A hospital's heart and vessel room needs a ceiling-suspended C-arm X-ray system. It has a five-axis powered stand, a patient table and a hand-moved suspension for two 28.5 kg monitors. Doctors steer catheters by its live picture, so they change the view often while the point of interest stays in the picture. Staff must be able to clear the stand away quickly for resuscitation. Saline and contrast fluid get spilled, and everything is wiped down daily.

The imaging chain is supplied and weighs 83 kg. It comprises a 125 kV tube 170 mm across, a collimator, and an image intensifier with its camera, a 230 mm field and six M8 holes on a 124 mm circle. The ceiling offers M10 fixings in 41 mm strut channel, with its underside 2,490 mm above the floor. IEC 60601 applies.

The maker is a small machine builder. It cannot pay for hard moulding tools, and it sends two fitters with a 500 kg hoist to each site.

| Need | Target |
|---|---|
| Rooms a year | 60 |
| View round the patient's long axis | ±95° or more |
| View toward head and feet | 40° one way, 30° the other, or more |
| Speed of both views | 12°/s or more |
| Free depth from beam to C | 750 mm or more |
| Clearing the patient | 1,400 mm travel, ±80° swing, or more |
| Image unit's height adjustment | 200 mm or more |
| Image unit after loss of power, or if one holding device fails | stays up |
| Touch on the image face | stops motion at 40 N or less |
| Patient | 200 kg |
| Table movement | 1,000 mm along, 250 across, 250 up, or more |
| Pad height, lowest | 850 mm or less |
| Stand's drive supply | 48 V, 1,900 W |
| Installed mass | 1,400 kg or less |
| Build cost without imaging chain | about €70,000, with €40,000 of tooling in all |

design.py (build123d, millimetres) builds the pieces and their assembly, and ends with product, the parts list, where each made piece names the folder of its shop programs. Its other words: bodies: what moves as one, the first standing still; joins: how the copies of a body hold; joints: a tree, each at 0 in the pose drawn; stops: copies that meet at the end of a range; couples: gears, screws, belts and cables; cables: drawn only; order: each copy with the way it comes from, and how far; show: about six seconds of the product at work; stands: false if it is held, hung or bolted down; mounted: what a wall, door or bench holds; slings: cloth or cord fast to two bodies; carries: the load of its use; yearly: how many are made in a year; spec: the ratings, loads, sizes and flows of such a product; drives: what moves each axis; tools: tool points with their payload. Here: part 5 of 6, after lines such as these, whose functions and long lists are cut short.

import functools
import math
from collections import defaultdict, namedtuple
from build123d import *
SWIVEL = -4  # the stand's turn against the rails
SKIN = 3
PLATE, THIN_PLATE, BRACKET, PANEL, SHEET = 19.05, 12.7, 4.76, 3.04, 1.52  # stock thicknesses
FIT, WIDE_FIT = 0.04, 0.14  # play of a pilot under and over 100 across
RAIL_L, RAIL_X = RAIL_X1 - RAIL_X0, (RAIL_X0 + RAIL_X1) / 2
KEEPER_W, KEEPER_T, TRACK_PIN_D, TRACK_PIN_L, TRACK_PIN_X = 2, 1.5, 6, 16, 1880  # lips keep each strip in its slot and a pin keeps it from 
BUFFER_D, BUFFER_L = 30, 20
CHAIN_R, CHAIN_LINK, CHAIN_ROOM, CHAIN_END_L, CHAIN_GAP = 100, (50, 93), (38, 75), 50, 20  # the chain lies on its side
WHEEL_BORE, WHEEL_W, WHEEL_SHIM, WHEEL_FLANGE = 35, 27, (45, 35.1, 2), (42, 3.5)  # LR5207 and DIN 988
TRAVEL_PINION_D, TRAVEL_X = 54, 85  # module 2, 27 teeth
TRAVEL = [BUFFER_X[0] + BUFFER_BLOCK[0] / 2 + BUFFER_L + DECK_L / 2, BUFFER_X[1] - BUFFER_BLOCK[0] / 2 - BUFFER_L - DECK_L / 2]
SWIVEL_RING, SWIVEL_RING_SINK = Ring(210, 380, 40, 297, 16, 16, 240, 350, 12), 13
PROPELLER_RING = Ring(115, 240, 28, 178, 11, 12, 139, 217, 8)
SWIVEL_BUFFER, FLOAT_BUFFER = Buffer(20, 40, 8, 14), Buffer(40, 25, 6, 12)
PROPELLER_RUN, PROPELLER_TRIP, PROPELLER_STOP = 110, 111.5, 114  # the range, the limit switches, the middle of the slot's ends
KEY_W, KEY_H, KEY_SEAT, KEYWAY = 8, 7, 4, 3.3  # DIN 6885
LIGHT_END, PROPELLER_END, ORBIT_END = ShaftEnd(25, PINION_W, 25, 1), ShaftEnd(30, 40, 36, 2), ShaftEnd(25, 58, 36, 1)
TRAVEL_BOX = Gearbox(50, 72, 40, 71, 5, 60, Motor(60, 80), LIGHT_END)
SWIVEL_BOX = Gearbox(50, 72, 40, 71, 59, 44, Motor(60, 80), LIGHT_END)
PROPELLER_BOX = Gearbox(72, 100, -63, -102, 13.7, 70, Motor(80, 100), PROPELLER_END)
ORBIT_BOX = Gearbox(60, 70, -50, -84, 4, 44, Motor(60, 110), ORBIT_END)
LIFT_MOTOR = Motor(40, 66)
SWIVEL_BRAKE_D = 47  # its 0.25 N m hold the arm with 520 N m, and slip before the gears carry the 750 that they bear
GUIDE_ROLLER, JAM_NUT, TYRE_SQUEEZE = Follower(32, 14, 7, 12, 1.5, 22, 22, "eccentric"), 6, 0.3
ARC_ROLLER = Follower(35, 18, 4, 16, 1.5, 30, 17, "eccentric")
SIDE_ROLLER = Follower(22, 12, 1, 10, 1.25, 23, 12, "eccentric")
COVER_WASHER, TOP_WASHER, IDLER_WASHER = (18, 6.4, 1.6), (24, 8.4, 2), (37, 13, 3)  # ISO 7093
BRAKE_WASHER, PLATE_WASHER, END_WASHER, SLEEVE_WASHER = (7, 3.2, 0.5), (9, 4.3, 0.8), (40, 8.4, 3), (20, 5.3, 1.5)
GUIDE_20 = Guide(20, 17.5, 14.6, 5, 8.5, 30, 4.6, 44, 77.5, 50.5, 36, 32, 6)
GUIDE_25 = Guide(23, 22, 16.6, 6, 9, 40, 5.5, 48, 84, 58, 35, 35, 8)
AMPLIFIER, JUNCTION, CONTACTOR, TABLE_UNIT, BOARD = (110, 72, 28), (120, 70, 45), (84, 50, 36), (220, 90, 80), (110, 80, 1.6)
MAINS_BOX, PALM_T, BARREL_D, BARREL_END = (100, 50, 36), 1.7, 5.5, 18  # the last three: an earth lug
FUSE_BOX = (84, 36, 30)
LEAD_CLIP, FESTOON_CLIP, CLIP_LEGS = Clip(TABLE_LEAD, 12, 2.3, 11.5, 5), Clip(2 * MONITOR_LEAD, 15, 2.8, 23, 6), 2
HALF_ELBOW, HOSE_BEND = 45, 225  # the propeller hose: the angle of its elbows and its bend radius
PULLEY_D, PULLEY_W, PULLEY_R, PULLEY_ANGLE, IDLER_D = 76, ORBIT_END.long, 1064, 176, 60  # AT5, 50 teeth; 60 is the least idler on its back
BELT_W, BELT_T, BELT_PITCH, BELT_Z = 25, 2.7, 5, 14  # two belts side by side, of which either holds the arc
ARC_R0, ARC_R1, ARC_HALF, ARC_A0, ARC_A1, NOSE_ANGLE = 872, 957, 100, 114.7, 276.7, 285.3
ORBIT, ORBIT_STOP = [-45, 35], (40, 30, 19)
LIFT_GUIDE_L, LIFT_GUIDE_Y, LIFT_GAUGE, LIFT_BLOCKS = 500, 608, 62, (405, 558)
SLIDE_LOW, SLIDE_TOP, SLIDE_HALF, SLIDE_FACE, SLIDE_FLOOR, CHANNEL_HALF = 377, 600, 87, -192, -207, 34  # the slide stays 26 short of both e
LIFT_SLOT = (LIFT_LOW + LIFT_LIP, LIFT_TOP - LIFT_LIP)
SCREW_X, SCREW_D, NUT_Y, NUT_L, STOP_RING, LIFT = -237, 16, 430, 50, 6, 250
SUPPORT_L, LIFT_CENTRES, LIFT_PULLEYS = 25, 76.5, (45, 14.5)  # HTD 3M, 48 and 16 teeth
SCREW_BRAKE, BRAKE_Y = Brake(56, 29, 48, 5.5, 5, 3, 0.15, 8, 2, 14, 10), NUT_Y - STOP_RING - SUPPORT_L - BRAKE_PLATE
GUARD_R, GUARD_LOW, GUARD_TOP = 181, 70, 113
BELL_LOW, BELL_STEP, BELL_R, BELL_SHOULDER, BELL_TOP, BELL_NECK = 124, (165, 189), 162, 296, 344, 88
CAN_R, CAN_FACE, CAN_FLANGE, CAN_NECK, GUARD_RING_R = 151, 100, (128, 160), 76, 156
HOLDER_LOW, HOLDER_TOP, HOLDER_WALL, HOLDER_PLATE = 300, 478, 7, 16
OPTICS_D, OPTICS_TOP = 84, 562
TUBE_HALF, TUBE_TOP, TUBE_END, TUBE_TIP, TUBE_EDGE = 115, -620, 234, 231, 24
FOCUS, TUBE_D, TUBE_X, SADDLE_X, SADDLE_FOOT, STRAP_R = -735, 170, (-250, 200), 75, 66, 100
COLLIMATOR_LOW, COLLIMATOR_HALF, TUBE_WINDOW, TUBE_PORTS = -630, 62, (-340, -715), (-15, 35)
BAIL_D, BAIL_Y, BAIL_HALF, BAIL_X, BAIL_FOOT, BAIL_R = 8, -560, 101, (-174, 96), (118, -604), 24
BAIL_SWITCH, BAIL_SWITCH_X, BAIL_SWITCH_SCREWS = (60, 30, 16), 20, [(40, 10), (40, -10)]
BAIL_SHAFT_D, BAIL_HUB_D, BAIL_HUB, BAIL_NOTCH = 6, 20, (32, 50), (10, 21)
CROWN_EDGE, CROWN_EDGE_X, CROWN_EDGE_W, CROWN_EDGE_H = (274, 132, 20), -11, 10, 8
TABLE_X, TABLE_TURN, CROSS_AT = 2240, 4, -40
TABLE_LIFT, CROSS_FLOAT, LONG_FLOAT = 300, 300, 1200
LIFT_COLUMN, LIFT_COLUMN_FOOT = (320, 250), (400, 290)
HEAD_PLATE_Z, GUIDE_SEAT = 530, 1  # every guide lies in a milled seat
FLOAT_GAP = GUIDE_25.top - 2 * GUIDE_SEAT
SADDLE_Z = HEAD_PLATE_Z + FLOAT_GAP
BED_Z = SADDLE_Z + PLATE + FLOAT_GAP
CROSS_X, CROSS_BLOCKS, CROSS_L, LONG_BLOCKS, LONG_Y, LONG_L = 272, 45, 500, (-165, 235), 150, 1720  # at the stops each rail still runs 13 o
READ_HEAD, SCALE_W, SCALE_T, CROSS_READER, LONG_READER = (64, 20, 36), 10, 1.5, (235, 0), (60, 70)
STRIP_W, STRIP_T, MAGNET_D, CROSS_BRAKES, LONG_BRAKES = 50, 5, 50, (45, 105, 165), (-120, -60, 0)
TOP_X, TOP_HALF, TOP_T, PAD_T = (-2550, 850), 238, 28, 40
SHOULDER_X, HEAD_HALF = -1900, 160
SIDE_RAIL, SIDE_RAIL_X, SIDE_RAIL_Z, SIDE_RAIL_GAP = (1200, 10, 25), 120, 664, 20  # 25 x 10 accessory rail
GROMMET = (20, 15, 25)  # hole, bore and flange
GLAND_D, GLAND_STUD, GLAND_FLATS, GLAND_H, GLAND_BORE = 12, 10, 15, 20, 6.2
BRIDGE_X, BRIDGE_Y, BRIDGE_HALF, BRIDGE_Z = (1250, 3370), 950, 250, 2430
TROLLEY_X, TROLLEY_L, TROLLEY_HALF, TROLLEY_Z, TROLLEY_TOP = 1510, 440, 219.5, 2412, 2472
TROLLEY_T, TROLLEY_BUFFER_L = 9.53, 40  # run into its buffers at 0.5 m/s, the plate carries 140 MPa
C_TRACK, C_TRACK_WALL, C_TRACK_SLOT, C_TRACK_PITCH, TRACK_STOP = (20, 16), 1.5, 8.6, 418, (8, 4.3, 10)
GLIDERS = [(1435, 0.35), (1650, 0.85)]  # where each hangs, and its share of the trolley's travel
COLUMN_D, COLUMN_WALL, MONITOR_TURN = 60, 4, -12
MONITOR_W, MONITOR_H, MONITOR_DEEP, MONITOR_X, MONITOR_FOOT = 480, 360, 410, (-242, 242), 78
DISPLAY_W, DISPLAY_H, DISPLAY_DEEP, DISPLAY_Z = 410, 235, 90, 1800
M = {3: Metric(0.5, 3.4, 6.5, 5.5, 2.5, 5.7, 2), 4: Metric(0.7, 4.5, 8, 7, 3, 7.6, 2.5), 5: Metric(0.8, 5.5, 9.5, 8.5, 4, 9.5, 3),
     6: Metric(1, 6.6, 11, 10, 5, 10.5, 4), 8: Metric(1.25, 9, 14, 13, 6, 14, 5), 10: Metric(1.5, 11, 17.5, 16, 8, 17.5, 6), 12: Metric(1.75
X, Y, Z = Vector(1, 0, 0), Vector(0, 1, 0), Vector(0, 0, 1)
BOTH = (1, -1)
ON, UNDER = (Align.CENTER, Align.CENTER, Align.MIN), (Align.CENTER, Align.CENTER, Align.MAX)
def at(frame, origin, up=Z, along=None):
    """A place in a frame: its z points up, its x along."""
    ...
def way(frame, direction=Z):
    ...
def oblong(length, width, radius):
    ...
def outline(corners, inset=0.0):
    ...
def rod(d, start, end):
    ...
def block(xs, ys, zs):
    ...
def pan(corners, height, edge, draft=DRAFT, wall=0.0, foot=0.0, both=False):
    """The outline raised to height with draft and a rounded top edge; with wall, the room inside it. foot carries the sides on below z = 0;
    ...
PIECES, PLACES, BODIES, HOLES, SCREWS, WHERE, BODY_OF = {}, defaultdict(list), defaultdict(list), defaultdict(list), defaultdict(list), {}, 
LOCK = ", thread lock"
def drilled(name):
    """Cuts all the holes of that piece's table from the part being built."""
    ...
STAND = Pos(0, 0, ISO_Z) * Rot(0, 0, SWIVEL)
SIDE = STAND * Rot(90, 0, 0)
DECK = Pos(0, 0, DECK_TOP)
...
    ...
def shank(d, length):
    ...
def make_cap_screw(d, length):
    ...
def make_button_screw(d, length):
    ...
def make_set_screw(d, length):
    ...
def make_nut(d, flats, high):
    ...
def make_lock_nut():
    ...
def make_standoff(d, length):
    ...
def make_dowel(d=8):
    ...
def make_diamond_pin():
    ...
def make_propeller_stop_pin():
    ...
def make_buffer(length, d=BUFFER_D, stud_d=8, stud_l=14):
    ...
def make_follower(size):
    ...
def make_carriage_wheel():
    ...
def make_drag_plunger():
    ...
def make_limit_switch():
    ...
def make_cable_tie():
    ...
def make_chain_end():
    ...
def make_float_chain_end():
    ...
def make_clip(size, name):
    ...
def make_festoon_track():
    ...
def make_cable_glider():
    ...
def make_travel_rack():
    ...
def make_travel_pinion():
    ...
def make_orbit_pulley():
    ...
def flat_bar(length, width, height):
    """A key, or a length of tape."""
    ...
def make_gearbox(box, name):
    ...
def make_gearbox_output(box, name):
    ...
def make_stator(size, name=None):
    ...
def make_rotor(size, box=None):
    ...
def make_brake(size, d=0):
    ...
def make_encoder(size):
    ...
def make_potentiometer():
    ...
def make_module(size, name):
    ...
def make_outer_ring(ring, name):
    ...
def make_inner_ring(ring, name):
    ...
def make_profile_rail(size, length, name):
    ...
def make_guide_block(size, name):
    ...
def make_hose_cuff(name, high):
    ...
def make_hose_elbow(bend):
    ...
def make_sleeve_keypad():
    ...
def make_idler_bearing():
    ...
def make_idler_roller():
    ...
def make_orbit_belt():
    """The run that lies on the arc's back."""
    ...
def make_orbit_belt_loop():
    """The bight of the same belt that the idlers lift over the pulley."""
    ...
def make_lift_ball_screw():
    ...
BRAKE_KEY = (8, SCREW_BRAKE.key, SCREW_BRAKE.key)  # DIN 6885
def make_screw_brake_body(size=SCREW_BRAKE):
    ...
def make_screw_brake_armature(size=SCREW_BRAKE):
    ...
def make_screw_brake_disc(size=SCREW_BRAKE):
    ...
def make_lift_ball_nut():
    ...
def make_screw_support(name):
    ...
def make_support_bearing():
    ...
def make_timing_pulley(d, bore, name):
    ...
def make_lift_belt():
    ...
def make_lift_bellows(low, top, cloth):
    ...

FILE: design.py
def make_image_intensifier():
    skirt = [(GUARD_R - SKIN - 0.03 - (z - BELL_LOW) * BELL_LEAN, z) for z in CAN_FLANGE]
    top = HOLDER_TOP - HOLDER_PLATE
    return turned([(0, CAN_FACE + GRID_T), (GRID_D / 2 + 0.2, CAN_FACE + GRID_T), (GRID_D / 2 + 0.2, CAN_FACE), (CAN_R, CAN_FACE), (CAN_R, CAN_FLANGE[0]), *skirt,
                   (CAN_R, CAN_FLANGE[1]), (CAN_R, 255), (CAN_NECK, 295), (CAN_NECK, top), (0, top)], "Image intensifier")


def make_tandem_optics():
    low, top = HOLDER_TOP - HOLDER_PLATE, OPTICS_TOP - SKIN
    return turned([(0, low), (OPTICS_D / 2, low), (OPTICS_D / 2, top), (20, top), (20, top - 5), (0, top - 5)], "Tandem optics")


def make_scatter_grid():
    return turned([(0, 0), (GRID_D / 2, 0), (GRID_D / 2, GRID_T), (0, GRID_T)])


def make_guard_switch_ring():
    return turned([(GUARD_RING_R, GUARD_LOW + SKIN), (167, GUARD_LOW + SKIN), (174, GUARD_TOP - 15), (174, CAN_FLANGE[0]), (GUARD_RING_R, CAN_FLANGE[0])])


CAMERA_SCREWS = [(-68, 55, 14), (-68, 55, 52), (42, 55, 33), (-68, 52, 120), (7, 52, 107)]  # heads on the near side of its case


def make_camera():
    with BuildPart() as camera:
        add(block((-82, 60), (-55, 55), (0, 95)))
        add(block((-77, 37), (-52, 52), (95, 143)))
        fillet(camera.edges().filter_by(Axis.Z), 5)
        add(block((-87, -58), (-58, -30), (72, 104)))  # iris drive
        for x, side, z in CAMERA_SCREWS:
            add(rod(M[3].button, (x, -side, z), (x, -side - 1.5, z)))
        drilled("Camera")
    return camera.part


def make_camera_plug():
    with BuildPart() as plug:
        add(block((-100, -82), (5, 48), (8, 88)))
        fillet(plug.edges().filter_by(Axis.X), 4)
    return plug.part


def make_x_ray_tube():
    with BuildPart() as tube:
        add(rod(TUBE_D, (TUBE_X[0], 0, 0), (TUBE_X[1], 0, 0)))
        fillet(tube.edges().filter_by(GeomType.CIRCLE), 15)
        with BuildSketch():  # beam port
            RectangleRounded(104, 104, 15)
        extrude(amount=COLLIMATOR_LOW - FOCUS)
        for d, y in (36, -30), (20, 20):  # high-voltage sockets, coolant couplings
            add([rod(d, (TUBE_X[0] - 12, y, z), (TUBE_X[0] + 5, y, z)) for z in TUBE_PORTS])
        drilled("X-ray tube")
    return tube.part


def make_tube_cover_seal():
    with BuildSketch() as section:
        with Locations((ARC_R0 - 5, 0)):
            Circle(5)
    return bowed(section.sketch, TUBE_TIP + 3, NOSE_ANGLE - 0.8)


def make_collimator():
    with BuildPart() as collimator:
        add(block((-125, 130), (-COLLIMATOR_HALF, COLLIMATOR_HALF), (0, 42)))
        add(block((-125, 112), (-COLLIMATOR_HALF, COLLIMATOR_HALF), (42, COLLIMATOR_H)))
        add(block((-39, 39), (-39, 39), (COLLIMATOR_H - 8, COLLIMATOR_H)), mode=Mode.SUBTRACT)  # the full field is 53 across here
        drilled("Collimator")
    return collimator.part


def make_collimator_guard():
    with BuildPart() as edge:
        with BuildSketch():
            add(outline(oblong(*CROWN_EDGE)))
            add(outline(oblong(*CROWN_EDGE), CROWN_EDGE_W), mode=Mode.SUBTRACT)
        extrude(amount=CROWN_EDGE_H)
        fillet(edge.edges().group_by(Axis.Z)[-1], 3)
    return edge.part


def make_bail_switch():
    with BuildPart() as switch:
        with BuildSketch():
            with Locations((BAIL_SWITCH_X, 0)):
                RectangleRounded(*BAIL_SWITCH[:2], 3)
        extrude(amount=BAIL_SWITCH[2])
        with Locations((0, 0, BAIL_SWITCH[2])):
            Hole((BAIL_SHAFT_D + FIT) / 2, BAIL_SWITCH[2] - 2)
        drilled("Bail switch")
    return switch.part


def make_bail_switch_head():
    r, (low, top) = BAIL_HUB_D / 2, BAIL_HUB
    with BuildPart() as lever:
        add(turned([(0, 2), (BAIL_SHAFT_D / 2, 2), (BAIL_SHAFT_D / 2, low), (r, low), (r, top - 2), (r - 2, top), (0, top)]))
        with BuildSketch(Plane((-5, 0, BAIL_HALF - COLLIMATOR_HALF), Z, X)):
            SlotOverall(BAIL_D + 2, BAIL_D + 0.06)
        extrude(amount=17, mode=Mode.SUBTRACT)
        drilled("Bail switch head")
    return lever.part


def make_table_column():
    section = oblong(*LIFT_COLUMN, 22)
    with BuildPart() as column:
        Box(*LIFT_COLUMN_FOOT, 14, align=ON)
        extrude(outline(section), 470, Z)
        extrude(Pos(0, 0, 14) * outline(section, 9.9), 470, Z, mode=Mode.SUBTRACT)
        drilled("Table column")
    return column.part


def make_table_column_ram():
    with BuildPart() as ram:
        Box(*LIFT_COLUMN, 18, align=UNDER)
        extrude(outline(oblong(*LIFT_COLUMN, 52), 40), 40, -Z)
        extrude(Pos(0, 0, -30) * outline(oblong(*LIFT_COLUMN, 22), 10), HEAD_PLATE_Z - 2 * PLATE - 44, -Z)
        drilled("Table column ram")
    return ram.part


def make_equipotential_pin():
    with BuildPart() as pin:
        add(turned([*shank(6, 10), (3, 19), (2, 20), (0, 20)]))
        with BuildSketch():
            RegularPolygon(6, 6, major_radius=False)
        extrude(amount=4)
    return pin.part


def make_plinth_grommet():
    r, bore, flange = (d / 2 for d in GROMMET)
    return turned([(bore, -SHEET - 2), (flange - 1, -SHEET - 2), (flange, -SHEET), (r, -SHEET), (r, 0), (flange, 0), (flange - 1, 2), (bore, 2)])


def make_console_gland():
    with BuildPart() as body:
        with BuildSketch():
            RegularPolygon(GLAND_FLATS / 2, 6, major_radius=False)
        extrude(amount=GLAND_H - 6)
        Cylinder(GLAND_FLATS / 2 - 0.5, GLAND_H, align=ON)
        fillet(body.edges().sort_by(Axis.Z)[-1], 3)
        Cylinder(GLAND_D / 2, GLAND_STUD, align=UNDER)
        Hole(GLAND_BORE / 2)
    return body.part


def make_earth_lug():
    with BuildPart() as lug:
        with BuildSketch():
            add(outline([(-5, -5, 4.9), (5, -5), (11, -2), (11, 2), (5, 5), (-5, 5, 4.9)]))
            Circle(3.2, mode=Mode.SUBTRACT)
        extrude(amount=PALM_T)
        add(rod(BARREL_D - 0.1, (10, 0, BARREL_D / 2), (BARREL_END, 0, BARREL_D / 2)))
    return lug.part


def make_column_plug():
    r = COLUMN_D / 2 - COLUMN_WALL + FIT  # its ribs are drawn as one skirt
    return turned([(0, 0), (r - 2, 0), (r - 2, -10), (r - 1, -10), (r, -8), (r, 0), (COLUMN_D / 2, 0), (COLUMN_D / 2 - 1, 3), (0, 3)])


def make_float_brake():
    r = MAGNET_D / 2
    return turned([(0, 0), (r, 0), (r, FLOAT_GAP - 1), (r - 1, FLOAT_GAP), (0, FLOAT_GAP)], "Float brake")


def top_outline(inset):
    side = [(TOP_X[1] - inset, TOP_HALF - inset, 50 - inset), (SHOULDER_X, TOP_HALF - inset, 900), (TOP_X[0] + inset, HEAD_HALF - inset, 70 - inset)]
    return side + [(x, -y, r) for x, y, r in side[::-1]]


def make_tabletop():
    with BuildPart() as top:
        with Locations((0, 0, TOP_T / 2)):
            add(pan(top_outline(0), TOP_T / 2, 8, both=True))
        drilled("Tabletop")
    return top.part


def make_table_pad():
    with BuildPart() as pad:
        add(pan(top_outline(3), PAD_T, 24))
    return pad.part


def make_drape():
    hem = [(TOP_X[0] - 5, -36), (TOP_X[0] + 6, -36), (TOP_X[0] + 34, -205), (-1750, -150), (-1400, -105), (-400, -72), (TOP_X[1] + 5, -72)]
    with BuildPart() as drape:
        with Locations((0, 0, -220)):
            add(pan(top_outline(-2), 221, 26, 0))
            add(pan(top_outline(-2), 221, 26, 0, 1, 1), mode=Mode.SUBTRACT)
        with BuildSketch(Plane.XZ):
            Polygon(*hem, (TOP_X[1] + 5, 5), (TOP_X[0] - 5, 5), align=None)
        extrude(amount=2 * TOP_HALF, both=True, mode=Mode.INTERSECT)
    return drape.part


def make_control(d, head):
    return turned([(0, -30), (d / 2, -30), (d / 2, 0), *head, (0, head[-1][1])])


def make_float_handle():
    return make_control(22, [(18, 0), (18, 6), (11, 10), (11, 22), (21, 28), (23, 54), (18, 60)])


def make_axis_joystick():
    return make_control(12, [(12, 0), (10, 6), (4, 10), (4, 16), (9, 18), (10, 30), (7, 33)])


def make_console_button():
    return make_control(12, [(10, 0), (10, 3), (7, 3), (7, 6)])


def make_emergency_stop_button():
    return make_control(22, [(15, 0), (15, 14), (20, 16), (20, 24), (14, 29)])


def make_foot_switch():
    with BuildPart() as switch:
        add(pan(oblong(240, 140, 24), 22, 8))
        with Locations((-58, 0, 22), (58, 0, 22)):
            add(pan(oblong(96, 116, 20), 24, 12))
    return switch.part


MONITOR_Z, BEZEL_T, SCREEN = MONITOR_FOOT + MONITOR_H / 2, 55, (376, 268)


def make_monitor_case():
    with BuildPart() as case:
        with Locations(Plane((0, BEZEL_T, MONITOR_Z), X, Y)):
            add(pan(oblong(MONITOR_W - 6, MONITOR_H - 6, 30), 70, 20))
            add(pan(oblong(424, 330, 44), MONITOR_DEEP - BEZEL_T, 24, 2))
        with Locations((0, 170, 0)):  # tilt foot
            add(pan(oblong(300, 300, 40), 26, 10))
            Cylinder(105, MONITOR_FOOT + 30, align=ON)
        drilled("Monitor case")
    return case.part


def make_monitor_bezel():
    with BuildPart() as bezel:
        with Locations(Plane((0, BEZEL_T, MONITOR_Z), X, -Y)):
            add(pan(oblong(MONITOR_W, MONITOR_H, 14), BEZEL_T, 6, 1))
        add(block((-150, 150), (12, BEZEL_T), (MONITOR_FOOT - 36, MONITOR_FOOT + 5)))  # control chin
        for y, more in (-1, 26), (18, 0):
            with BuildSketch(Plane((0, y, MONITOR_Z + 12), X, -Y)):
                RectangleRounded(SCREEN[0] + more, SCREEN[1] + more, 12)
        loft(mode=Mode.SUBTRACT)
    return bezel.part


def make_monitor_screen():
    with BuildPart() as screen:
        with Locations(Plane((0, 18, MONITOR_Z + 12), X, -Y)):
            add(pan(oblong(SCREEN[0] - 2, SCREEN[1] - 2, 14), 8, 6))
    return screen.part


DISPLAY_FACE = Plane((45, -COLUMN_D / 2 - 12, 0), X, -Y)


def make_display_case():
    with BuildPart() as case:
        with Locations(DISPLAY_FACE):
            add(pan(oblong(DISPLAY_W, DISPLAY_H, 10), DISPLAY_DEEP, 4, 0.5))
        with Locations(DISPLAY_FACE.offset(DISPLAY_DEEP)):
            Box(DISPLAY_W - 30, DISPLAY_H - 30, 8, mode=Mode.SUBTRACT)
        add(block((-24, 24), (-COLUMN_D / 2 - 13, -20), (-85, 85)))
        Cylinder(COLUMN_D / 2, 200, mode=Mode.SUBTRACT)
        drilled("Display case")
    return case.part


def make_display_screen():
    with BuildPart() as screen:
        with Locations(DISPLAY_FACE.offset(DISPLAY_DEEP - 4)):
            Box(DISPLAY_W - 31, DISPLAY_H - 31, 2, align=ON)
    return screen.part


def make_intercom():
    with BuildPart() as box:
        add(pan(oblong(84, 54, 9), 64, 5))
        with Locations(*((0, -26, z) for z in (22, 32, 42))):
            Box(50, 5, 3, mode=Mode.SUBTRACT)
        drilled("Intercom")
    return box.part


# ---------------------------------------------------------------- assembly


def copies(name, piece):
    return [place * piece for place in PLACES[name]]


if __name__ == "__main__":
    assembly = Compound(children=[
        PLACES["Near ceiling rail"][0] * make_near_ceiling_rail(),  # Near ceiling rail-1
        PLACES["Far ceiling rail"][0] * make_far_ceiling_rail(),  # Far ceiling rail-1
        *copies("Track strip", make_track_strip()),  # Track strip
        *copies("Track pin", bushing(TRACK_PIN_D, 3.6, TRACK_PIN_L)),  # Track pin
        *copies("End bow", make_end_bow()),  # End bow
        *copies("Buffer block", make_buffer_block()),  # Buffer block
        *copies("Cap screw M8x100", make_cap_screw(8, 100)),  # Cap screw M8x100
        *copies("Cap screw M8x90", make_cap_screw(8, 90)),  # Cap screw M8x90
        *copies("Rail buffer", make_buffer(BUFFER_L)),  # Rail buffer
        PLACES["Travel rack"][0] * make_travel_rack(),  # Travel rack-1
        *copies("Button screw M6x16, thread lock", make_button_screw(6, 16)),  # Button screw M6x16, thread lock
        PLACES["Cable tray"][0] * make_cable_tray(),  # Cable tray-1
        *copies("Button screw M6x10", make_button_screw(6, 10)),  # Button screw M6x10
        *copies("Chain end", make_chain_end()),  # Chain end
        *copies("Button screw M6x8", make_button_screw(6, 8)),  # Button screw M6x8
        *copies("Junction box", make_module(JUNCTION, "Junction box")),  # Junction box
        *copies("Cap screw M4x8", make_cap_screw(4, 8)),  # Cap screw M4x8
        PLACES["Drive contactor"][0] * make_module(CONTACTOR, "Drive contactor"),  # Drive contactor-1
        PLACES["Safety controller"][0] * make_module(JUNCTION, "Safety controller"),  # Safety controller-1
        *copies("Earth lug", make_earth_lug()),  # Earth lug
        *copies("Cap screw M6x10", make_cap_screw(6, 10)),  # Cap screw M6x10
        PLACES["Carriage plate"][0] * make_carriage_plate(),  # Carriage plate-1
        *copies("Roller block", make_roller_block()),  # Roller block
        *copies("Cap screw M12x65, thread lock", make_cap_screw(12, 65)),  # Cap screw M12x65, thread lock
        *copies("Wheel shim", washer(*WHEEL_SHIM)),  # Wheel shim
        *copies("Carriage wheel", make_carriage_wheel()),  # Carriage wheel
        *copies("Wheel bush", make_wheel_bush()),  # Wheel bush
        *copies("Jam nut", make_nut(12, 18, JAM_NUT)),  # Jam nut
        *copies("Carriage guide roller", make_follower(GUIDE_ROLLER)),  # Carriage guide roller
        *copies("Roller block left", make_roller_block_left()),  # Roller block left
        *copies("Carriage pressure roller", make_follower(GUIDE_ROLLER)),  # Carriage pressure roller
        PLACES["Travel gearbox"][0] * make_gearbox(TRAVEL_BOX, "Travel gearbox"),  # Travel gearbox-1
        PLACES["Travel gearbox output"][0] * make_gearbox_output(TRAVEL_BOX, "Travel gearbox output"),  # Travel gearbox output-1
        PLACES["Travel motor stator"][0] * make_stator(TRAVEL_BOX.motor),  # Travel motor stator-1
        PLACES["Travel motor rotor"][0] * make_rotor(TRAVEL_BOX.motor, TRAVEL_BOX),  # Travel motor rotor-1
        PLACES["Travel brake"][0] * make_brake(TRAVEL_BOX.motor),  # Travel brake-1
        PLACES["Travel encoder"][0] * make_encoder(TRAVEL_BOX.motor),  # Travel encoder-1
        PLACES["Travel potentiometer"][0] * make_potentiometer(),  # Travel potentiometer-1
        *copies("Shaft key", flat_bar(LIGHT_END.key, KEY_W, KEY_H)),  # Shaft key
        PLACES["Travel pinion"][0] * make_travel_pinion(),  # Travel pinion-1
        *copies("Shaft end washer", washer(*END_WASHER)),  # Shaft end washer
        *copies("Button screw M8x20, thread lock", make_button_screw(8, 20)),  # Button screw M8x20, thread lock
        *copies("Cap screw M8x75", make_cap_screw(8, 75)),  # Cap screw M8x75
        PLACES["Swivel gearbox"][0] * make_gearbox(SWIVEL_BOX, "Swivel gearbox"),  # Swivel gearbox-1
        PLACES["Swivel gearbox output"][0] * make_gearbox_output(SWIVEL_BOX, "Swivel gearbox output"),  # Swivel gearbox output-1
        PLACES["Swivel motor stator"][0] * make_stator(SWIVEL_BOX.motor),  # Swivel motor stator-1
        PLACES["Swivel motor rotor"][0] * make_rotor(SWIVEL_BOX.motor, SWIVEL_BOX),  # Swivel motor rotor-1
        PLACES["Swivel brake"][0] * make_brake(SWIVEL_BOX.motor, SWIVEL_BRAKE_D),  # Swivel brake-1
        PLACES["Swivel encoder"][0] * make_encoder(SWIVEL_BOX.motor),  # Swivel encoder-1
        PLACES["Swivel potentiometer"][0] * make_potentiometer(),  # Swivel potentiometer-1
        PLACES["Pinion"][0] * make_pinion(),  # Pinion-1
        *copies("Servo amplifier", make_module(AMPLIFIER, "Servo amplifier")),  # Servo amplifier
        *copies("Cap screw M4x12", make_cap_screw(4, 12)),  # Cap screw M4x12
        PLACES["Carriage fuse box"][0] * make_module(FUSE_BOX, "Carriage fuse box"),  # Carriage fuse box-1
        *copies("Limit switch", make_limit_switch()),  # Limit switch
        *copies("Limit flag", make_limit_flag()),  # Limit flag
        PLACES["Near carriage cover"][0] * make_near_carriage_cover(),  # Near carriage cover-1
        PLACES["Far carriage cover"][0] * make_far_carriage_cover(),  # Far carriage cover-1
        *copies("Standoff M6x80", make_standoff(6, 80)),  # Standoff M6x80
        *copies("Cover washer", washer(*COVER_WASHER)),  # Cover washer
        *copies("Button screw M6x12", make_button_screw(6, 12)),  # Button screw M6x12
        *copies("Hose cuff", make_hose_cuff("Hose cuff", 14)),  # Hose cuff
        *copies("Cuff plate", make_cuff_plate()),  # Cuff plate
        *copies("Cap screw M6x20", make_cap_screw(6, 20)),  # Cap screw M6x20
        PLACES["Cable outrigger"][0] * make_cable_outrigger(),  # Cable outrigger-1
        PLACES["Outrigger block"][0] * make_outrigger_block(),  # Outrigger block-1
        *copies("Cap screw M8x70, thread lock", make_cap_screw(8, 70)),  # Cap screw M8x70, thread lock
        *copies("Cable tie", make_cable_tie()),  # Cable tie
        PLACES["Chain post"][0] * make_chain_post(),  # Chain post-1
        *copies("Cap screw M8x25", make_cap_screw(8, 25)),  # Cap screw M8x25
        *copies("Chain spacer", bushing(12, 6.4, CHAIN_GAP)),  # Chain spacer
        *copies("Cap screw M6x45", make_cap_screw(6, 45)),  # Cap screw M6x45
        PLACES["Swivel bearing outer ring"][0] * make_outer_ring(SWIVEL_RING, "Swivel bearing outer ring"),  # Swivel bearing outer ring-1
        *copies("Cap screw M12x40, thread lock", make_cap_screw(12, 40)),  # Cap screw M12x40, thread lock
        *copies("Cap screw M12x45, thread lock", make_cap_screw(12, 45)),  # Cap screw M12x45, thread lock
        PLACES["Swivel bearing inner ring"][0] * make_inner_ring(SWIVEL_RING, "Swivel bearing inner ring"),  # Swivel bearing inner ring-1
        PLACES["Upper arm"][0] * make_upper_arm(),  # Upper arm-1
        PLACES["Swivel hub"][0] * make_swivel_hub(),  # Swivel hub-1
        PLACES["Swivel gear"][0] * make_swivel_gear(),  # Swivel gear-1
        *copies("Cap screw M12x130", make_cap_screw(12, 130)),  # Cap screw M12x130
        PLACES["Swivel lug"][0] * make_swivel_lug(),  # Swivel lug-1
        *copies("Cap screw M12x180", make_cap_screw(12, 180)),  # Cap screw M12x180
        PLACES["Swivel stop"][0] * make_swivel_stop(),  # Swivel stop-1
        *copies("Cap screw M10x45, thread lock", make_cap_screw(10, 45)),  # Cap screw M10x45, thread lock
        *copies("Swivel buffer", make_buffer(*SWIVEL_BUFFER)),  # Swivel buffer
        PLACES["Swivel cap"][0] * make_swivel_cap(),  # Swivel cap-1
        *copies("Button screw M4x12", make_button_screw(4, 12)),  # Button screw M4x12
        *copies("Elbow flange", make_hose_cuff("Elbow flange", 12)),  # Elbow flange
        *copies("Hose elbow", make_hose_elbow(90)),  # Hose elbow
        *copies("Half elbow flange", make_hose_cuff("Half elbow flange", 12)),  # Half elbow flange
        *copies("Hose half elbow", make_hose_elbow(HALF_ELBOW)),  # Hose half elbow
        PLACES["Lower arm"][0] * make_lower_arm(),  # Lower arm-1
        *copies("Dowel", make_dowel()),  # Dowel
        *copies("Diamond pin", make_diamond_pin()),  # Diamond pin
        PLACES["Near housing shell"][0] * make_near_housing_shell(),  # Near housing shell-1
        PLACES["Far housing shell"][0] * make_far_housing_shell(),  # Far housing shell-1
        PLACES["Rear panel"][0] * make_rear_panel(),  # Rear panel-1
        *copies("Standoff M6x10", make_standoff(6, 10)),  # Standoff M6x10
        *copies("Standoff M6x52", make_standoff(6, 52)),  # Standoff M6x52
        *copies("Panel post", make_nut(5, 8, PANEL_POST)),  # Panel post
        *copies("Button screw M5x12", make_button_screw(5, 12)),  # Button screw M5x12
        PLACES["Relay chassis"][0] * make_relay_chassis(),  # Relay chassis-1
        PLACES["Amplifier chassis"][0] * make_amplifier_chassis(),  # Amplifier chassis-1
        PLACES["Terminal block"][0] * make_module(CONTACTOR, "Terminal block"),  # Terminal block-1
        PLACES["Arm fuse box"][0] * make_module(FUSE_BOX, "Arm fuse box"),  # Arm fuse box-1
        PLACES["Brake relay board"][0] * make_brake_relay_board(),  # Brake relay board-1
        *copies("Standoff M3x8", make_standoff(3, 8)),  # Standoff M3x8
        *copies("Button screw M3x6", make_button_screw(3, 6)),  # Button screw M3x6
        PLACES["Propeller bearing outer ring"][0] * make_outer_ring(PROPELLER_RING, "Propeller bearing outer ring"),  # Propeller bearing outer ring-1
        *copies("Cap screw M8x35", make_cap_screw(8, 35)),  # Cap screw M8x35
        PLACES["Propeller bearing inner ring"][0] * make_inner_ring(PROPELLER_RING, "Propeller bearing inner ring"),  # Propeller bearing inner ring-1
        PLACES["Sleeve frame"][0] * make_sleeve_frame(),  # Sleeve frame-1
        PLACES["Propeller shaft"][0] * make_propeller_shaft(),  # Propeller shaft-1
        PLACES["Propeller gear"][0] * make_propeller_gear(),  # Propeller gear-1
        *copies("Cap screw M8x150", make_cap_screw(8, 150)),  # Cap screw M8x150
        PLACES["Propeller stop pin"][0] * make_propeller_stop_pin(),  # Propeller stop pin-1
        PLACES["Propeller flag"][0] * make_propeller_flag(),  # Propeller flag-1
        *copies("Button screw M4x10, thread lock", make_button_screw(4, 10)),  # Button screw M4x10, thread lock
        PLACES["Propeller motor plate"][0] * make_propeller_motor_plate(),  # Propeller motor plate-1
        PLACES["Propeller gearbox"][0] * make_gearbox(PROPELLER_BOX, "Propeller gearbox"),  # Propeller gearbox-1
        PLACES["Propeller gearbox output"][0] * make_gearbox_output(PROPELLER_BOX, "Propeller gearbox output"),  # Propeller gearbox output-1
        PLACES["Propeller motor stator"][0] * make_stator(PROPELLER_BOX.motor),  # Propeller motor stator-1
        PLACES["Propeller motor rotor"][0] * make_rotor(PROPELLER_BOX.motor, PROPELLER_BOX),  # Propeller motor rotor-1
        PLACES["Propeller brake"][0] * make_brake(PROPELLER_BOX.motor),  # Propeller brake-1
        PLACES["Propeller second brake"][0] * make_brake(PROPELLER_BOX.motor),  # Propeller second brake-1
        PLACES["Propeller encoder"][0] * make_encoder(PROPELLER_BOX.motor),  # Propeller encoder-1
        PLACES["Propeller potentiometer"][0] * make_potentiometer(),  # Propeller potentiometer-1
        *copies("Long shaft key", flat_bar(PROPELLER_END.key, KEY_W, KEY_H)),  # Long shaft key
        PLACES["Propeller pinion"][0] * make_propeller_pinion(),  # Propeller pinion-1
        PLACES["Near sleeve cheek"][0] * make_near_sleeve_cheek(),  # Near sleeve cheek-1
        PLACES["Near sleeve cover"][0] * make_near_sleeve_cover(),  # Near sleeve cover-1
        *copies("Cap screw M8x40", make_cap_screw(8, 40)),  # Cap screw M8x40
        *copies("Arc roller", make_follower(ARC_ROLLER)),  # Arc roller
        *copies("Roller nut M16", make_nut(16, 24, 8)),  # Roller nut M16
        *copies("Side roller block", make_side_roller_block()),  # Side roller block
        *copies("Arc side roller", make_follower(SIDE_ROLLER)),  # Arc side roller
        *copies("Roller nut M10", make_nut(10, 16, 5)),  # Roller nut M10
        *copies("Cap screw M6x35", make_cap_screw(6, 35)),  # Cap screw M6x35
        *copies("Sleeve cover washer", washer(*SLEEVE_WASHER)),  # Sleeve cover washer
        *copies("Groove shield", make_groove_shield()),  # Groove shield
        *copies("Groove wiper", make_groove_wiper()),  # Groove wiper
        *copies("Switch block", make_switch_block()),  # Switch block
        PLACES["Far sleeve cheek"][0] * make_far_sleeve_cheek(),  # Far sleeve cheek-1
        PLACES["Far sleeve cover"][0] * make_far_sleeve_cover(),  # Far sleeve cover-1
        PLACES["Sleeve keypad"][0] * make_sleeve_keypad(),  # Sleeve keypad-1
        PLACES["Orbit gearbox"][0] * make_gearbox(ORBIT_BOX, "Orbit gearbox"),  # Orbit gearbox-1
        PLACES["Orbit gearbox output"][0] * make_gearbox_output(ORBIT_BOX, "Orbit gearbox output"),  # Orbit gearbox output-1
        PLACES["Orbit motor stator"][0] * make_stator(ORBIT_BOX.motor),  # Orbit motor stator-1
        PLACES["Orbit motor rotor"][0] * make_rotor(ORBIT_BOX.motor, ORBIT_BOX),  # Orbit motor rotor-1
        PLACES["Orbit brake"][0] * make_brake(ORBIT_BOX.motor),  # Orbit brake-1
        PLACES["Orbit encoder"][0] * make_encoder(ORBIT_BOX.motor),  # Orbit encoder-1
        PLACES["Orbit potentiometer"][0] * make_potentiometer(),  # Orbit potentiometer-1
        PLACES["Orbit worm brake"][0] * washer(SCREW_BRAKE.d, SCREW_BRAKE.bore + 0.06, SCREW_BRAKE.long),  # Orbit worm brake-1
        PLACES["Orbit pulley"][0] * make_orbit_pulley(),  # Orbit pulley-1
        *copies("Idler post", make_idler_post()),  # Idler post
        *copies("Idler bearing", make_idler_bearing()),  # Idler bearing
        *copies("Idler roller", make_idler_roller()),  # Idler roller
        *copies("Idler washer", washer(*IDLER_WASHER)),  # Idler washer
        *copies("Cap screw M12x160, thread lock", make_cap_screw(12, 160)),  # Cap screw M12x160, thread lock
        PLACES["C-arc"][0] * make_c_arc(),  # C-arc-1
        *copies("Inner race", make_inner_race()),  # Inner race
        *copies("Outer race", make_outer_race()),  # Outer race
        *copies("Floor race", make_floor_race()),  # Floor race
        *copies("Orbit stop", make_orbit_stop()),  # Orbit stop
        *copies("Orbit flag", make_orbit_flag()),  # Orbit flag
        *copies("Button screw M6x30, thread lock", make_button_screw(6, 30)),  # Button screw M6x30, thread lock
        *copies("Orbit belt", make_orbit_belt()),  # Orbit belt
        *copies("Orbit belt loop", make_orbit_belt_loop()),  # Orbit belt loop
        *copies("Belt comb", make_belt_comb()),  # Belt comb
        *copies("Belt clamp", make_belt_clamp()),  # Belt clamp
        *copies("Button screw M6x20, thread lock", make_button_screw(6, 20)),  # Button screw M6x20, thread lock
        PLACES["Arc nose"][0] * make_arc_nose(),  # Arc nose-1
        *copies("Cap screw M5x20", make_cap_screw(5, 20)),  # Cap screw M5x20
        PLACES["Lift frame"][0] * make_lift_frame(),  # Lift frame-1
        *copies("Cap screw M10x30, thread lock", make_cap_screw(10, 30)),  # Cap screw M10x30, thread lock
        PLACES["Lift slide"][0] * make_lift_slide(),  # Lift slide-1

        *copies("Lift profile rail", make_profile_rail(GUIDE_20, LIFT_GUIDE_L, "Lift profile rail")),  # Lift profile rail
        *copies("Lift guide block", make_guide_block(GUIDE_20, "Lift guide block")),  # Lift guide block
        *copies("Cap screw M5x35", make_cap_screw(5, 35)),  # Cap screw M5x35

        PLACES["Lift ball screw"][0] * make_lift_ball_screw(),  # Lift ball screw-1
        PLACES["Lift ball nut"][0] * make_lift_ball_nut(),  # Lift ball nut-1
        *copies("Cap screw M5x40", make_cap_screw(5, 40)),  # Cap screw M5x40
        PLACES["Fixed screw support"][0] * make_screw_support("Fixed screw support"),  # Fixed screw support-1
        PLACES["Fixed support bearing"][0] * make_support_bearing(),  # Fixed support bearing-1
        *copies("Cap screw M6x40", make_cap_screw(6, 40)),  # Cap screw M6x40
        PLACES["Floating screw support"][0] * make_screw_support("Floating screw support"),  # Floating screw support-1
        PLACES["Floating support bearing"][0] * make_support_bearing(),  # Floating support bearing-1
        PLACES["Screw brake plate"][0] * make_screw_brake_plate(),  # Screw brake plate-1
        *copies("Cap screw M4x12, thread lock", make_cap_screw(4, 12)),  # Cap screw M4x12, thread lock
        PLACES["Screw brake body"][0] * make_screw_brake_body(),  # Screw brake body-1
        PLACES["Screw brake armature"][0] * make_screw_brake_armature(),  # Screw brake armature-1
        PLACES["Screw brake disc"][0] * make_screw_brake_disc(),  # Screw brake disc-1
        PLACES["Brake key"][0] * flat_bar(*BRAKE_KEY),  # Brake key-1
        *copies("Brake washer", washer(*BRAKE_WASHER)),  # Brake washer
        *copies("Cap screw M3x35, thread lock", make_cap_screw(3, 35)),  # Cap screw M3x35, thread lock
        *copies("Lift stop ring", make_lift_stop_ring()),  # Lift stop ring
        PLACES["Screw lock nut"][0] * make_nut(12, 18, 6),  # Screw lock nut-1
        PLACES["Lift motor plate"][0] * make_lift_motor_plate(),  # Lift motor plate-1
        *copies("Plate washer", washer(*PLATE_WASHER)),  # Plate washer
        PLACES["Lift motor stator"][0] * make_stator(LIFT_MOTOR, "Lift motor stator"),  # Lift motor stator-1
        PLACES["Lift motor rotor"][0] * make_rotor(LIFT_MOTOR),  # Lift motor rotor-1
        PLACES["Lift brake"][0] * make_brake(LIFT_MOTOR),  # Lift brake-1
        PLACES["Lift encoder"][0] * make_encoder(LIFT_MOTOR),  # Lift encoder-1
        *copies("Cap screw M4x10, thread lock", make_cap_screw(4, 10)),  # Cap screw M4x10, thread lock
        PLACES["Screw pulley"][0] * make_timing_pulley(LIFT_PULLEYS[0], 10, "Screw pulley"),  # Screw pulley-1
        *copies("Set screw M4x5, thread lock", make_set_screw(4, 5)),  # Set screw M4x5, thread lock
        PLACES["Motor pulley"][0] * make_timing_pulley(LIFT_PULLEYS[1], 8, "Motor pulley"),  # Motor pulley-1
        PLACES["Lift belt"][0] * make_lift_belt(),  # Lift belt-1
        PLACES["Lift bellows"][0] * make_lift_bellows(SLIDE_TOP, LIFT_SLOT[1], 1),  # Lift bellows-1
        PLACES["Lower lift bellows"][0] * make_lift_bellows(LIFT_SLOT[0], SLIDE_LOW, 0.4),  # Lower lift bellows-1
        PLACES["Near lift cover"][0] * make_near_lift_cover(),  # Near lift cover-1
        *copies("Cover bar", make_cover_bar()),  # Cover bar
        *copies("Cap screw M6x80", make_cap_screw(6, 80)),  # Cap screw M6x80
        *copies("Gusset cover", make_gusset_cover()),  # Gusset cover
        PLACES["Far lift cover"][0] * make_far_lift_cover(),  # Far lift cover-1
        PLACES["Intensifier holder"][0] * make_intensifier_holder(),  # Intensifier holder-1
        PLACES["Image intensifier"][0] * make_image_intensifier(),  # Image intensifier-1
        PLACES["Tandem optics"][0] * make_tandem_optics(),  # Tandem optics-1
        PLACES["Trim weight"][0] * make_trim_weight(),  # Trim weight-1
        PLACES["Scatter grid"][0] * make_scatter_grid(),  # Scatter grid-1
        PLACES["Grid ring"][0] * make_grid_ring(),  # Grid ring-1
        *copies("Button screw M4x8", make_button_screw(4, 8)),  # Button screw M4x8
        PLACES["Intensifier cover"][0] * make_intensifier_cover(),  # Intensifier cover-1
        PLACES["Guard switch ring"][0] * make_guard_switch_ring(),  # Guard switch ring-1
        PLACES["Collision guard"][0] * make_collision_guard(),  # Collision guard-1
        PLACES["Optics cover"][0] * make_optics_cover(),  # Optics cover-1
        PLACES["Camera"][0] * make_camera(),  # Camera-1
        PLACES["Camera plug"][0] * make_camera_plug(),  # Camera plug-1
        *copies("Cap screw M5x30", make_cap_screw(5, 30)),  # Cap screw M5x30
        PLACES["X-ray tube"][0] * make_x_ray_tube(),  # X-ray tube-1
        PLACES["Near tube cover"][0] * make_near_tube_cover(),  # Near tube cover-1
        PLACES["Far tube cover"][0] * make_far_tube_cover(),  # Far tube cover-1
        PLACES["Tube guard"][0] * make_tube_guard(),  # Tube guard-1
        *copies("Tube saddle", make_tube_saddle()),  # Tube saddle
        *copies("Tube clamp", make_tube_clamp()),  # Tube clamp
        *copies("Cap screw M8x30, thread lock", make_cap_screw(8, 30)),  # Cap screw M8x30, thread lock
        *copies("Cap screw M8x60", make_cap_screw(8, 60)),  # Cap screw M8x60
        *copies("Tube cover seal", make_tube_cover_seal()),  # Tube cover seal
        PLACES["Collimator"][0] * make_collimator(),  # Collimator-1
        *copies("Cap screw M6x30", make_cap_screw(6, 30)),  # Cap screw M6x30
        PLACES["Collimator cover"][0] * make_collimator_cover(),  # Collimator cover-1
        PLACES["Collimator guard"][0] * make_collimator_guard(),  # Collimator guard-1
        *copies("Bail switch", make_bail_switch()),  # Bail switch
        *copies("Bail switch head", make_bail_switch_head()),  # Bail switch head
        *copies("Cap screw M4x20, thread lock", make_cap_screw(4, 20)),  # Cap screw M4x20, thread lock
        *copies("Set screw M4x6, thread lock", make_set_screw(4, 6)),  # Set screw M4x6, thread lock
        PLACES["Guard bail"][0] * make_guard_bail(),  # Guard bail-1
        PLACES["Table base plate"][0] * make_table_base_plate(),  # Table base plate-1
        PLACES["Table column"][0] * make_table_column(),  # Table column-1
        PLACES["Table column ram"][0] * make_table_column_ram(),  # Table column ram-1
        *copies("Cap screw M12x30", make_cap_screw(12, 30)),  # Cap screw M12x30
        PLACES["Table control unit"][0] * make_module(TABLE_UNIT, "Table control unit"),  # Table control unit-1
        PLACES["Table contactor"][0] * make_module(CONTACTOR, "Table contactor"),  # Table contactor-1
        PLACES["Table head plate"][0] * make_table_head_plate(),  # Table head plate-1
        *copies("Cap screw M10x25, thread lock", make_cap_screw(10, 25)),  # Cap screw M10x25, thread lock
        PLACES["Table saddle"][0] * make_table_saddle(),  # Table saddle-1
        *copies("Plinth half", make_plinth_half()),  # Plinth half
        *copies("Pedestal cover", make_pedestal_cover()),  # Pedestal cover
        *copies("Saddle skirt", make_saddle_skirt()),  # Saddle skirt
        PLACES["Plinth grommet"][0] * make_plinth_grommet(),  # Plinth grommet-1
        PLACES["Table frame"][0] * make_table_frame(),  # Table frame-1
        *copies("Cross profile rail", make_profile_rail(GUIDE_25, CROSS_L, "Cross profile rail")),  # Cross profile rail
        *copies("Cap screw M6x25", make_cap_screw(6, 25)),  # Cap screw M6x25
        *copies("Cross guide block", make_guide_block(GUIDE_25, "Cross guide block")),  # Cross guide block
        *copies("Cap screw M6x16", make_cap_screw(6, 16)),  # Cap screw M6x16
        *copies("Long profile rail", make_profile_rail(GUIDE_25, LONG_L, "Long profile rail")),  # Long profile rail
        *copies("Long guide block", make_guide_block(GUIDE_25, "Long guide block")),  # Long guide block
        *copies("Float encoder", make_module(READ_HEAD, "Float encoder")),  # Float encoder
        PLACES["Cross scale"][0] * flat_bar(CROSS_FLOAT + READ_HEAD[0], SCALE_W, SCALE_T),  # Cross scale-1
        PLACES["Long scale"][0] * flat_bar(LONG_FLOAT + READ_HEAD[0], SCALE_W, SCALE_T),  # Long scale-1
        PLACES["Equipotential pin"][0] * make_equipotential_pin(),  # Equipotential pin-1
        *copies("Float brake", make_float_brake()),  # Float brake
        *copies("Cap screw M8x20, thread lock", make_cap_screw(8, 20)),  # Cap screw M8x20, thread lock
        *copies("Float stop", make_float_stop()),  # Float stop
        *copies("Float buffer", make_buffer(*FLOAT_BUFFER)),  # Float buffer
        PLACES["Brake strip"][0] * make_brake_strip(),  # Brake strip-1
        PLACES["Chain trough"][0] * make_chain_trough(),  # Chain trough-1
        PLACES["Tow bracket"][0] * make_tow_bracket(),  # Tow bracket-1
        *copies("Float chain end", make_float_chain_end()),  # Float chain end
        PLACES["Lead clip"][0] * make_clip(LEAD_CLIP, "Lead clip"),  # Lead clip-1
        *copies("Frame end plate", make_frame_end_plate()),  # Frame end plate
        PLACES["Tabletop"][0] * make_tabletop(),  # Tabletop-1
        *copies("Tabletop washer", washer(*TOP_WASHER)),  # Tabletop washer
        PLACES["Table pad"][0] * make_table_pad(),  # Table pad-1
        PLACES["Drape"][0] * make_drape(),  # Drape-1
        *copies("Accessory rail", make_accessory_rail()),  # Accessory rail
        *copies("Rail spacer", bushing(16, 8.4, SIDE_RAIL_GAP)),  # Rail spacer
        *copies("Button screw M8x35", make_button_screw(8, 35)),  # Button screw M8x35
        PLACES["Console bracket"][0] * make_console_bracket(),  # Console bracket-1
        PLACES["Console gland"][0] * make_console_gland(),  # Console gland-1
        PLACES["Gland nut"][0] * make_nut(12, 18, 6),  # Gland nut-1
        PLACES["Console cover"][0] * make_console_cover(),  # Console cover-1
        *copies("Standoff M6x40", make_standoff(6, 40)),  # Standoff M6x40
        *copies("Console nut", make_nut(6, 10, 5.2)),  # Console nut
        PLACES["Handle bridge"][0] * make_handle_bridge(),  # Handle bridge-1
        PLACES["Float handle"][0] * make_float_handle(),  # Float handle-1
        *copies("Panel nut M22", make_nut(22, 27, 4)),  # Panel nut M22
        *copies("Axis joystick", make_axis_joystick()),  # Axis joystick
        *copies("Panel nut M12", make_nut(12, 15, 4)),  # Panel nut M12
        *copies("Console button", make_console_button()),  # Console button
        PLACES["Emergency stop button"][0] * make_emergency_stop_button(),  # Emergency stop button-1
        PLACES["Foot switch"][0] * make_foot_switch(),  # Foot switch-1
        *copies("Monitor rail", make_monitor_rail()),  # Monitor rail
        *copies("Monitor rail end", make_monitor_rail_end()),  # Monitor rail end
        *copies("Trolley buffer", make_buffer(TROLLEY_BUFFER_L)),  # Trolley buffer
        *copies("Buffer nut", make_nut(8, 13, 6.8)),  # Buffer nut
        PLACES["Mains box"][0] * make_module(MAINS_BOX, "Mains box"),  # Mains box-1
        *copies("Festoon clip", make_clip(FESTOON_CLIP, "Festoon clip")),  # Festoon clip
        PLACES["Festoon track"][0] * make_festoon_track(),  # Festoon track-1
        *copies("Festoon stop", washer(*TRACK_STOP)),  # Festoon stop
        *copies("Cable glider", make_cable_glider()),  # Cable glider
        PLACES["Monitor trolley"][0] * make_monitor_trolley(),  # Monitor trolley-1
        *copies("Trolley roller", make_follower(ARC_ROLLER)),  # Trolley roller
        *copies("Roller spacer", washer(*ROLLER_SPACER)),  # Roller spacer
        *copies("Drag plunger", make_drag_plunger()),  # Drag plunger
        *copies("Plunger nut", make_nut(10, 16, 5)),  # Plunger nut
        PLACES["Column bush"][0] * make_column_bush(),  # Column bush-1
        PLACES["Friction washer"][0] * make_friction_washer(),  # Friction washer-1
        PLACES["Column collar"][0] * make_column_collar(),  # Column collar-1
        PLACES["Monitor column"][0] * make_monitor_column(),  # Monitor column-1
        PLACES["Column plug"][0] * make_column_plug(),  # Column plug-1
        PLACES["Column foot"][0] * make_column_foot(),  # Column foot-1
        PLACES["Collar pin"][0] * bushing(*COLLAR_PIN),  # Collar pin-1
        PLACES["Column lock nut"][0] * make_lock_nut(),  # Column lock nut-1
        PLACES["Cap screw M10x80"][0] * make_cap_screw(10, 80),  # Cap screw M10x80-1
        PLACES["Cap screw M4x6, thread lock"][0] * make_cap_screw(4, 6),  # Cap screw M4x6, thread lock-1
        PLACES["Collar lug"][0] * make_collar_lug(),  # Collar lug-1
        *copies("Swing stop block", make_swing_stop_block()),  # Swing stop block
        *copies("Cap screw M8x45, thread lock", make_cap_screw(8, 45)),  # Cap screw M8x45, thread lock
        PLACES["Monitor shelf"][0] * make_monitor_shelf(),  # Monitor shelf-1
        *copies("Cap screw M10x16, thread lock", make_cap_screw(10, 16)),  # Cap screw M10x16, thread lock
        *copies("Monitor case", make_monitor_case()),  # Monitor case
        *copies("Monitor bezel", make_monitor_bezel()),  # Monitor bezel
        *copies("Monitor screen", make_monitor_screen()),  # Monitor screen
        PLACES["Display case"][0] * make_display_case(),  # Display case-1
        PLACES["Display screen"][0] * make_display_screen(),  # Display screen-1
        *copies("Cap screw M8x12, thread lock", make_cap_screw(8, 12)),  # Cap screw M8x12, thread lock
        PLACES["Intercom"][0] * make_intercom(),  # Intercom-1
        *copies("Cap screw M4x16", make_cap_screw(4, 16)),  # Cap screw M4x16
    ])


# ---------------------------------------------------------------- motion


def xyz(v):
    return [round(c, 5) + 0.0 for c in Vector(v)]


def every(*names):
    return [f"{name}-{k + 1}" for name in names for k in range(len(PLACES[name]))]


def joint(name, kind, on, moves, place, span=None, **more):
    """A joint along the z of its place."""
    return {"name": name, "type": kind, "on": on, "moves": moves, "at": xyz(place.position), "axis": xyz(way(place)), **({"range": span} if span else {}), **more}


CROSS_RUN, SWIVEL_RUN = [-CROSS_FLOAT / 2 - CROSS_AT, CROSS_FLOAT / 2 - CROSS_AT], [-90 - SWIVEL, 90 - SWIVEL]
CENTRED = {"lift": LIFT, "table lift": 200, "cross float": -CROSS_AT, "swivel": TABLE_TURN - SWIVEL}  # the patient lies in the isocentre, along the propeller axis
SWING = [-MONITOR_SWING - MONITOR_TURN, MONITOR_SWING - MONITOR_TURN]
TROLLEY_RUN = [x + s * (TROLLEY_BUFFER_L + TROLLEY_L / 2) - TROLLEY_X for x, s in zip(BRIDGE_X, BOTH)]
# From the encoders of stand, table lift and both floats, the controller keeps the stand clear of the table: the whole travel needs the stand swung
# to the side, the whole angles a centred table. The monitors are moved and kept clear by hand.
JOINTS = [joint("travel", "slide", "room", "carriage", at(DECK, (0, 0, 0), X), TRAVEL, after={"swivel": SWIVEL_RUN[1]}),
          joint("swivel", "hinge", "carriage", "arm", Pos(0, 0, ring_z), SWIVEL_RUN),
          joint("propeller", "hinge", "arm", "sleeve", PIVOT, [-PROPELLER_RUN, PROPELLER_RUN], after=CENTRED),
          joint("orbit", "hinge", "sleeve", "arc", SIDE, ORBIT, after=CENTRED),
          joint("lift", "slide", "arc", "intensifier", WHERE["Lift ball nut-1"], [0, LIFT]),
          joint("table lift", "slide", "room", "table head", WHERE["Table column ram-1"], [0, TABLE_LIFT]),
          joint("cross float", "slide", "table head", "table saddle", at(TABLE, (0, 0, SADDLE_Z), Y), CROSS_RUN, holds_by=["Float brake-1", "Table saddle-1"]),
          joint("long float", "slide", "table saddle", "table top", at(FLOAT, (0, 0, BED_Z), X), [0, LONG_FLOAT], holds_by=["Float brake-4", "Brake strip-1"]),
          joint("monitor travel", "slide", "room", "trolley", at(TROLLEY, (0, 0, TROLLEY_Z), X), TROLLEY_RUN, holds_by=["Drag plunger-1", "Monitor rail-1"]),
          joint("monitor swivel", "hinge", "trolley", "monitors", TROLLEY * Pos(0, 0, TROLLEY_Z), SWING, holds_by=["Friction washer-1", "Column collar-1"]),
          joint("lift screw", "hinge", "arc", "lift screw", MOTOR_PLATE),
          joint("lift rotor", "hinge", "arc", "lift rotor", WHERE["Lift motor rotor-1"]),
          *(joint(f"idler {k}", "hinge", "sleeve", f"idler {k}", WHERE[f"Idler roller-{k}"]) for k in (1, 2))]
COUPLES = [{"follows": "travel shaft", "drive": "travel", "ratio": -360 / (math.pi * TRAVEL_PINION_D), "between": ["Travel pinion-1", "Travel rack-1"], "unit": True},
           {"follows": "swivel shaft", "drive": "swivel", "ratio": SWIVEL_RATIO, "between": ["Pinion-1", "Swivel gear-1"]},
           {"follows": "propeller shaft", "drive": "propeller", "ratio": -PROPELLER_RATIO, "between": ["Propeller pinion-1", "Propeller gear-1"]},
           # two open belts, clamped to the arc at both ends; each is drawn as two pieces, the run on the arc and the bight round the pulley
           {"follows": "orbit shaft", "drive": "orbit", "ratio": (2 * ARC_R1 + BELT_T) / (PULLEY_D + BELT_T), "between": ["Orbit pulley-1", "Orbit belt-1"], "belt": "Orbit belt loop-1"},
           {"follows": "lift screw", "drive": "lift", "ratio": -360 / 5, "between": ["Lift ball screw-1", "Lift ball nut-1"], "unit": True},
           {"follows": "lift rotor", "drive": "lift screw", "between": ["Motor pulley-1", "Screw pulley-1"], "belt": "Lift belt-1"}]
for axis, ratio in ("Travel", 60), ("Swivel", 300), ("Propeller", 300), ("Orbit", 50):
    shaft, rotor, body = f"{axis.lower()} shaft", f"{axis.lower()} rotor", BODY_OF[f"{axis} gearbox-1"]
    JOINTS += [joint(shaft, "hinge", body, shaft, DRIVES[axis][0]), joint(rotor, "hinge", body, rotor, WHERE[f"{axis} motor rotor-1"])]
    COUPLES.append({"follows": rotor, "drive": shaft, "ratio": ratio, "between": [f"{axis} motor rotor-1", f"{axis} gearbox output-1"], "unit": True})
for k, (_, share) in enumerate(GLIDERS, 1):
    JOINTS.append(joint(f"glider {k}", "slide", "room", f"glider {k}", at(WHERE[f"Cable glider-{k}"], (0, 0, 0), X), [share * end for end in TROLLEY_RUN]))
    COUPLES.append({"follows": f"glider {k}", "drive": "monitor travel", "ratio": share, "between": [f"Cable glider-{k}", trolley], "cable": True})

STOPS = [("travel", TRAVEL[0], "Roller block-2", "Rail buffer-1"), ("travel", TRAVEL[1], "Roller block-1", "Rail buffer-4"),
         ("lift", 0, "Lift ball nut-1", "Lift stop ring-1"), ("lift", LIFT, "Lift ball nut-1", "Lift stop ring-2"),
         ("cross float", CROSS_RUN[0], "Float brake-3", "Float buffer-1"), ("cross float", CROSS_RUN[1], "Float brake-3", "Float buffer-2"),
         ("long float", 0, "Float brake-6", "Float buffer-3"), ("long float", LONG_FLOAT, "Float brake-4", "Float buffer-4"),
         ("monitor travel", TROLLEY_RUN[0], "Monitor trolley-1", "Trolley buffer-1"), ("monitor travel", TROLLEY_RUN[1], "Monitor trolley-1", "Trolley buffer-3"),
         ("monitor swivel", SWING[0], striker, "Rail buffer-6"), ("monitor swivel", SWING[1], striker, "Rail buffer-5")]

# Rated and peak output after the gearing (N or N m), and speed. Worm stages give 60 %, spur gears and belts 95 %, the ball screw 90 %.
# The amplifiers limit swivel, propeller and orbit to less than their motors give, for the gearboxes' sake.
RATINGS = {"Travel": (810, 2000, 140), "Swivel": (300, 750, 8), "Propeller": (700, 1500, 15), "Orbit": (700, 1500, 15), "Lift": (1000, 2500, 80)}

JOINS = [[rail, pin, "press"] for rail in rails.values() for pin in PINS[rail]]
JOINS += [["C-arc-1", copy, "glue"] for copy in every("Floor race", "Inner race", "Outer race", "Tube cover seal")]
JOINS += [[*pair, "glue"] for pair in BACKING.values()]
JOINS += [[copy, cover, "glue"] for copy in (lift, slide) for cover in bellows]  # by self-adhesive hook-and-loop tape, so that they come off for service
JOINS += [[*pair, "glue"] for s in BOTH for pair in SHIELDS[s]]
JOINS += [[shell, tube_guard, "glue"] for shell in tube_shells.values()]  # by self-adhesive hook-and-loop tape, so that the covers still come apart
JOINS += [[outrigger, copy, "tie"] for copy in every("Cable tie")]
JOINS += [[link, pin, "press"] for link in (lower_arm, sleeve) for pin in PINS[link][::2]]
JOINS += [[link, pin, "glue"] for link in (lower_arm, sleeve) for pin in PINS[link][1::2]]  # a diamond pin is turned square to its dowel while the retaining compound is wet
JOINS += [["Table saddle-1", "Cross scale-1", "glue"], [bed, "Long scale-1", "glue"], [snout, crown, "glue"]]
JOINS += [[*pair, "glue"] for pair in zip(every("Lift stop ring"), every("Floating screw support", "Fixed screw support"))]
JOINS += [["Table frame-1", "Brake strip-1", "glue"], ["Near sleeve cover-1", "Sleeve keypad-1", "glue"], ["Image intensifier-1", "Guard switch ring-1", "glue"],
          ["Guard switch ring-1", "Collision guard-1", "glue"], ["Column foot-1", "Monitor column-1", "weld"], [collar, striker, "weld"], ["Propeller gear-1", stop_pin, "press"],
          ["Collar pin-1", "Column collar-1", "press"], ["Column plug-1", "Monitor column-1", "press"], ["Table pad-1", "Tabletop-1", "rests"], ["Drape-1", "Table pad-1", "rests"]]


# ---------------------------------------------------------------- order of assembly

FOOT, NEAR = way(STAND, X), way(SIDE, Z)  # toward the table's foot, toward the operator
ALONG, ACROSS = way(TABLE, X), way(TABLE, Y)


def put(what, source=None, travel=100, **more):
    step = {"put": [what] if isinstance(what, str) else list(what), **more}
    return [step if source is None else {**step, "from": xyz(source), "travel": travel}]


def insert(items, travel=100, axis=Z, **more):
    """Each copy comes in down its own axis; those that are parallel, in one step."""
    ways = defaultdict(list)
    for copy in [items] if isinstance(items, str) else items:
        ways[tuple(xyz(way(WHERE[copy], axis)))].append(copy)
    return [step for source, batch in ways.items() for step in put(batch, source, travel, **more)]


def screws(*labels, **more):
    steps = []
    for label in labels:
        steps += insert(SCREWS[label + " washers"], 10, **more)
        longest = max(int(copy.rpartition("-")[0].removesuffix(LOCK).rpartition("x")[2]) for copy in SCREWS[label])
        steps += insert(SCREWS[label], longest + 25, **more)
    return steps


def sideways(what, rise, side=1):
    """In from the side, then up or down to its place."""
    return put(what, path=[xyz(Z * rise), xyz(NEAR * 160 * side)])


def group(name, *runs):
    return [{"group": name, "steps": sum(runs, [])}]


def unit(copy):
    """All the parts of the bought unit that this copy belongs to."""
    what = PIECES[copy.rpartition("-")[0]]["bought"]
    return every(*(name for name in PIECES if PIECES[name].get("bought") == what))


def keyed_motor(axis):
    return put(unit(f"{axis} gearbox-1")) + insert(DRIVES[axis][1], 80)


def wheel_on(axis):
    return insert(DRIVES[axis][2], 60) + insert(DRIVES[axis][3], 20) + screws(f"{axis} shaft end")


def modules(*units):
    return sum((insert(copy) + screws(copy) for copy in units), [])


def cuffs(*labels):
    return sum((insert(CUFFS[label][0][0], 60) + screws(f"{label} cuff") + insert(CUFFS[label][0][1:], 60) for label in labels), [])


def backing(*labels):
    return insert([BACKING[label][0] for label in labels], 40, -Z)


def halves(name):
    return insert(every(name), 300, -Y) + screws(name)


def float_stop(k):
    return put(f"@float stop {k}", -Z) + screws(f"Float stop-{k}")


def studs(label):
    return sum((insert(SCREWS[label + kind], 40) for kind in ("", " washers", " nuts")), [])


def cheek_group(name, s, *more):
    blocks = [copy for copy in every("Side roller block") if way(WHERE[copy]).dot(NEAR) * s < 0]
    fitted = sum((group(f"side roller {copy[-1]}", put(copy), studs(copy)) for copy in blocks), [])
    shields, wipers = zip(*SHIELDS[s])
    return fitted + group(name, put(cheeks[s]), studs(f"arc rollers {s}"), *(put(f"@side roller {copy[-1]}", NEAR * -s, 40) for copy in blocks), screws(f"side rollers {s}"),
                          insert(shields, 40), screws(f"shields {s}"), insert(wipers, 20), *more)


def shell_steps(s):
    posts = every("Panel post")[1 - s : 3 - s]
    return put(shells[s]) + insert(posts, 30) + screws(f"panel posts {s}")


ORDER = sum([
    # rails and carriage
    put(rails.values()), put(every("Track strip"), X, RAIL_L + 20), insert(every("Track pin"), 25), put(rack, -Y), screws("rack"),
    put(every("Limit flag"), Y), screws("flags"), put(tray, Y), screws("tray"), put(anchor, Y), screws("chain anchor"), modules(*rail_units), screws("rail earth"),
    group("travel drive", keyed_motor("Travel"), wheel_on("Travel")),
    group("swivel drive", keyed_motor("Swivel")),
    group("outrigger", put(outrigger), put(tow_post, Z), screws("chain post"), put(every("Cable tie"), in_place="tied")),
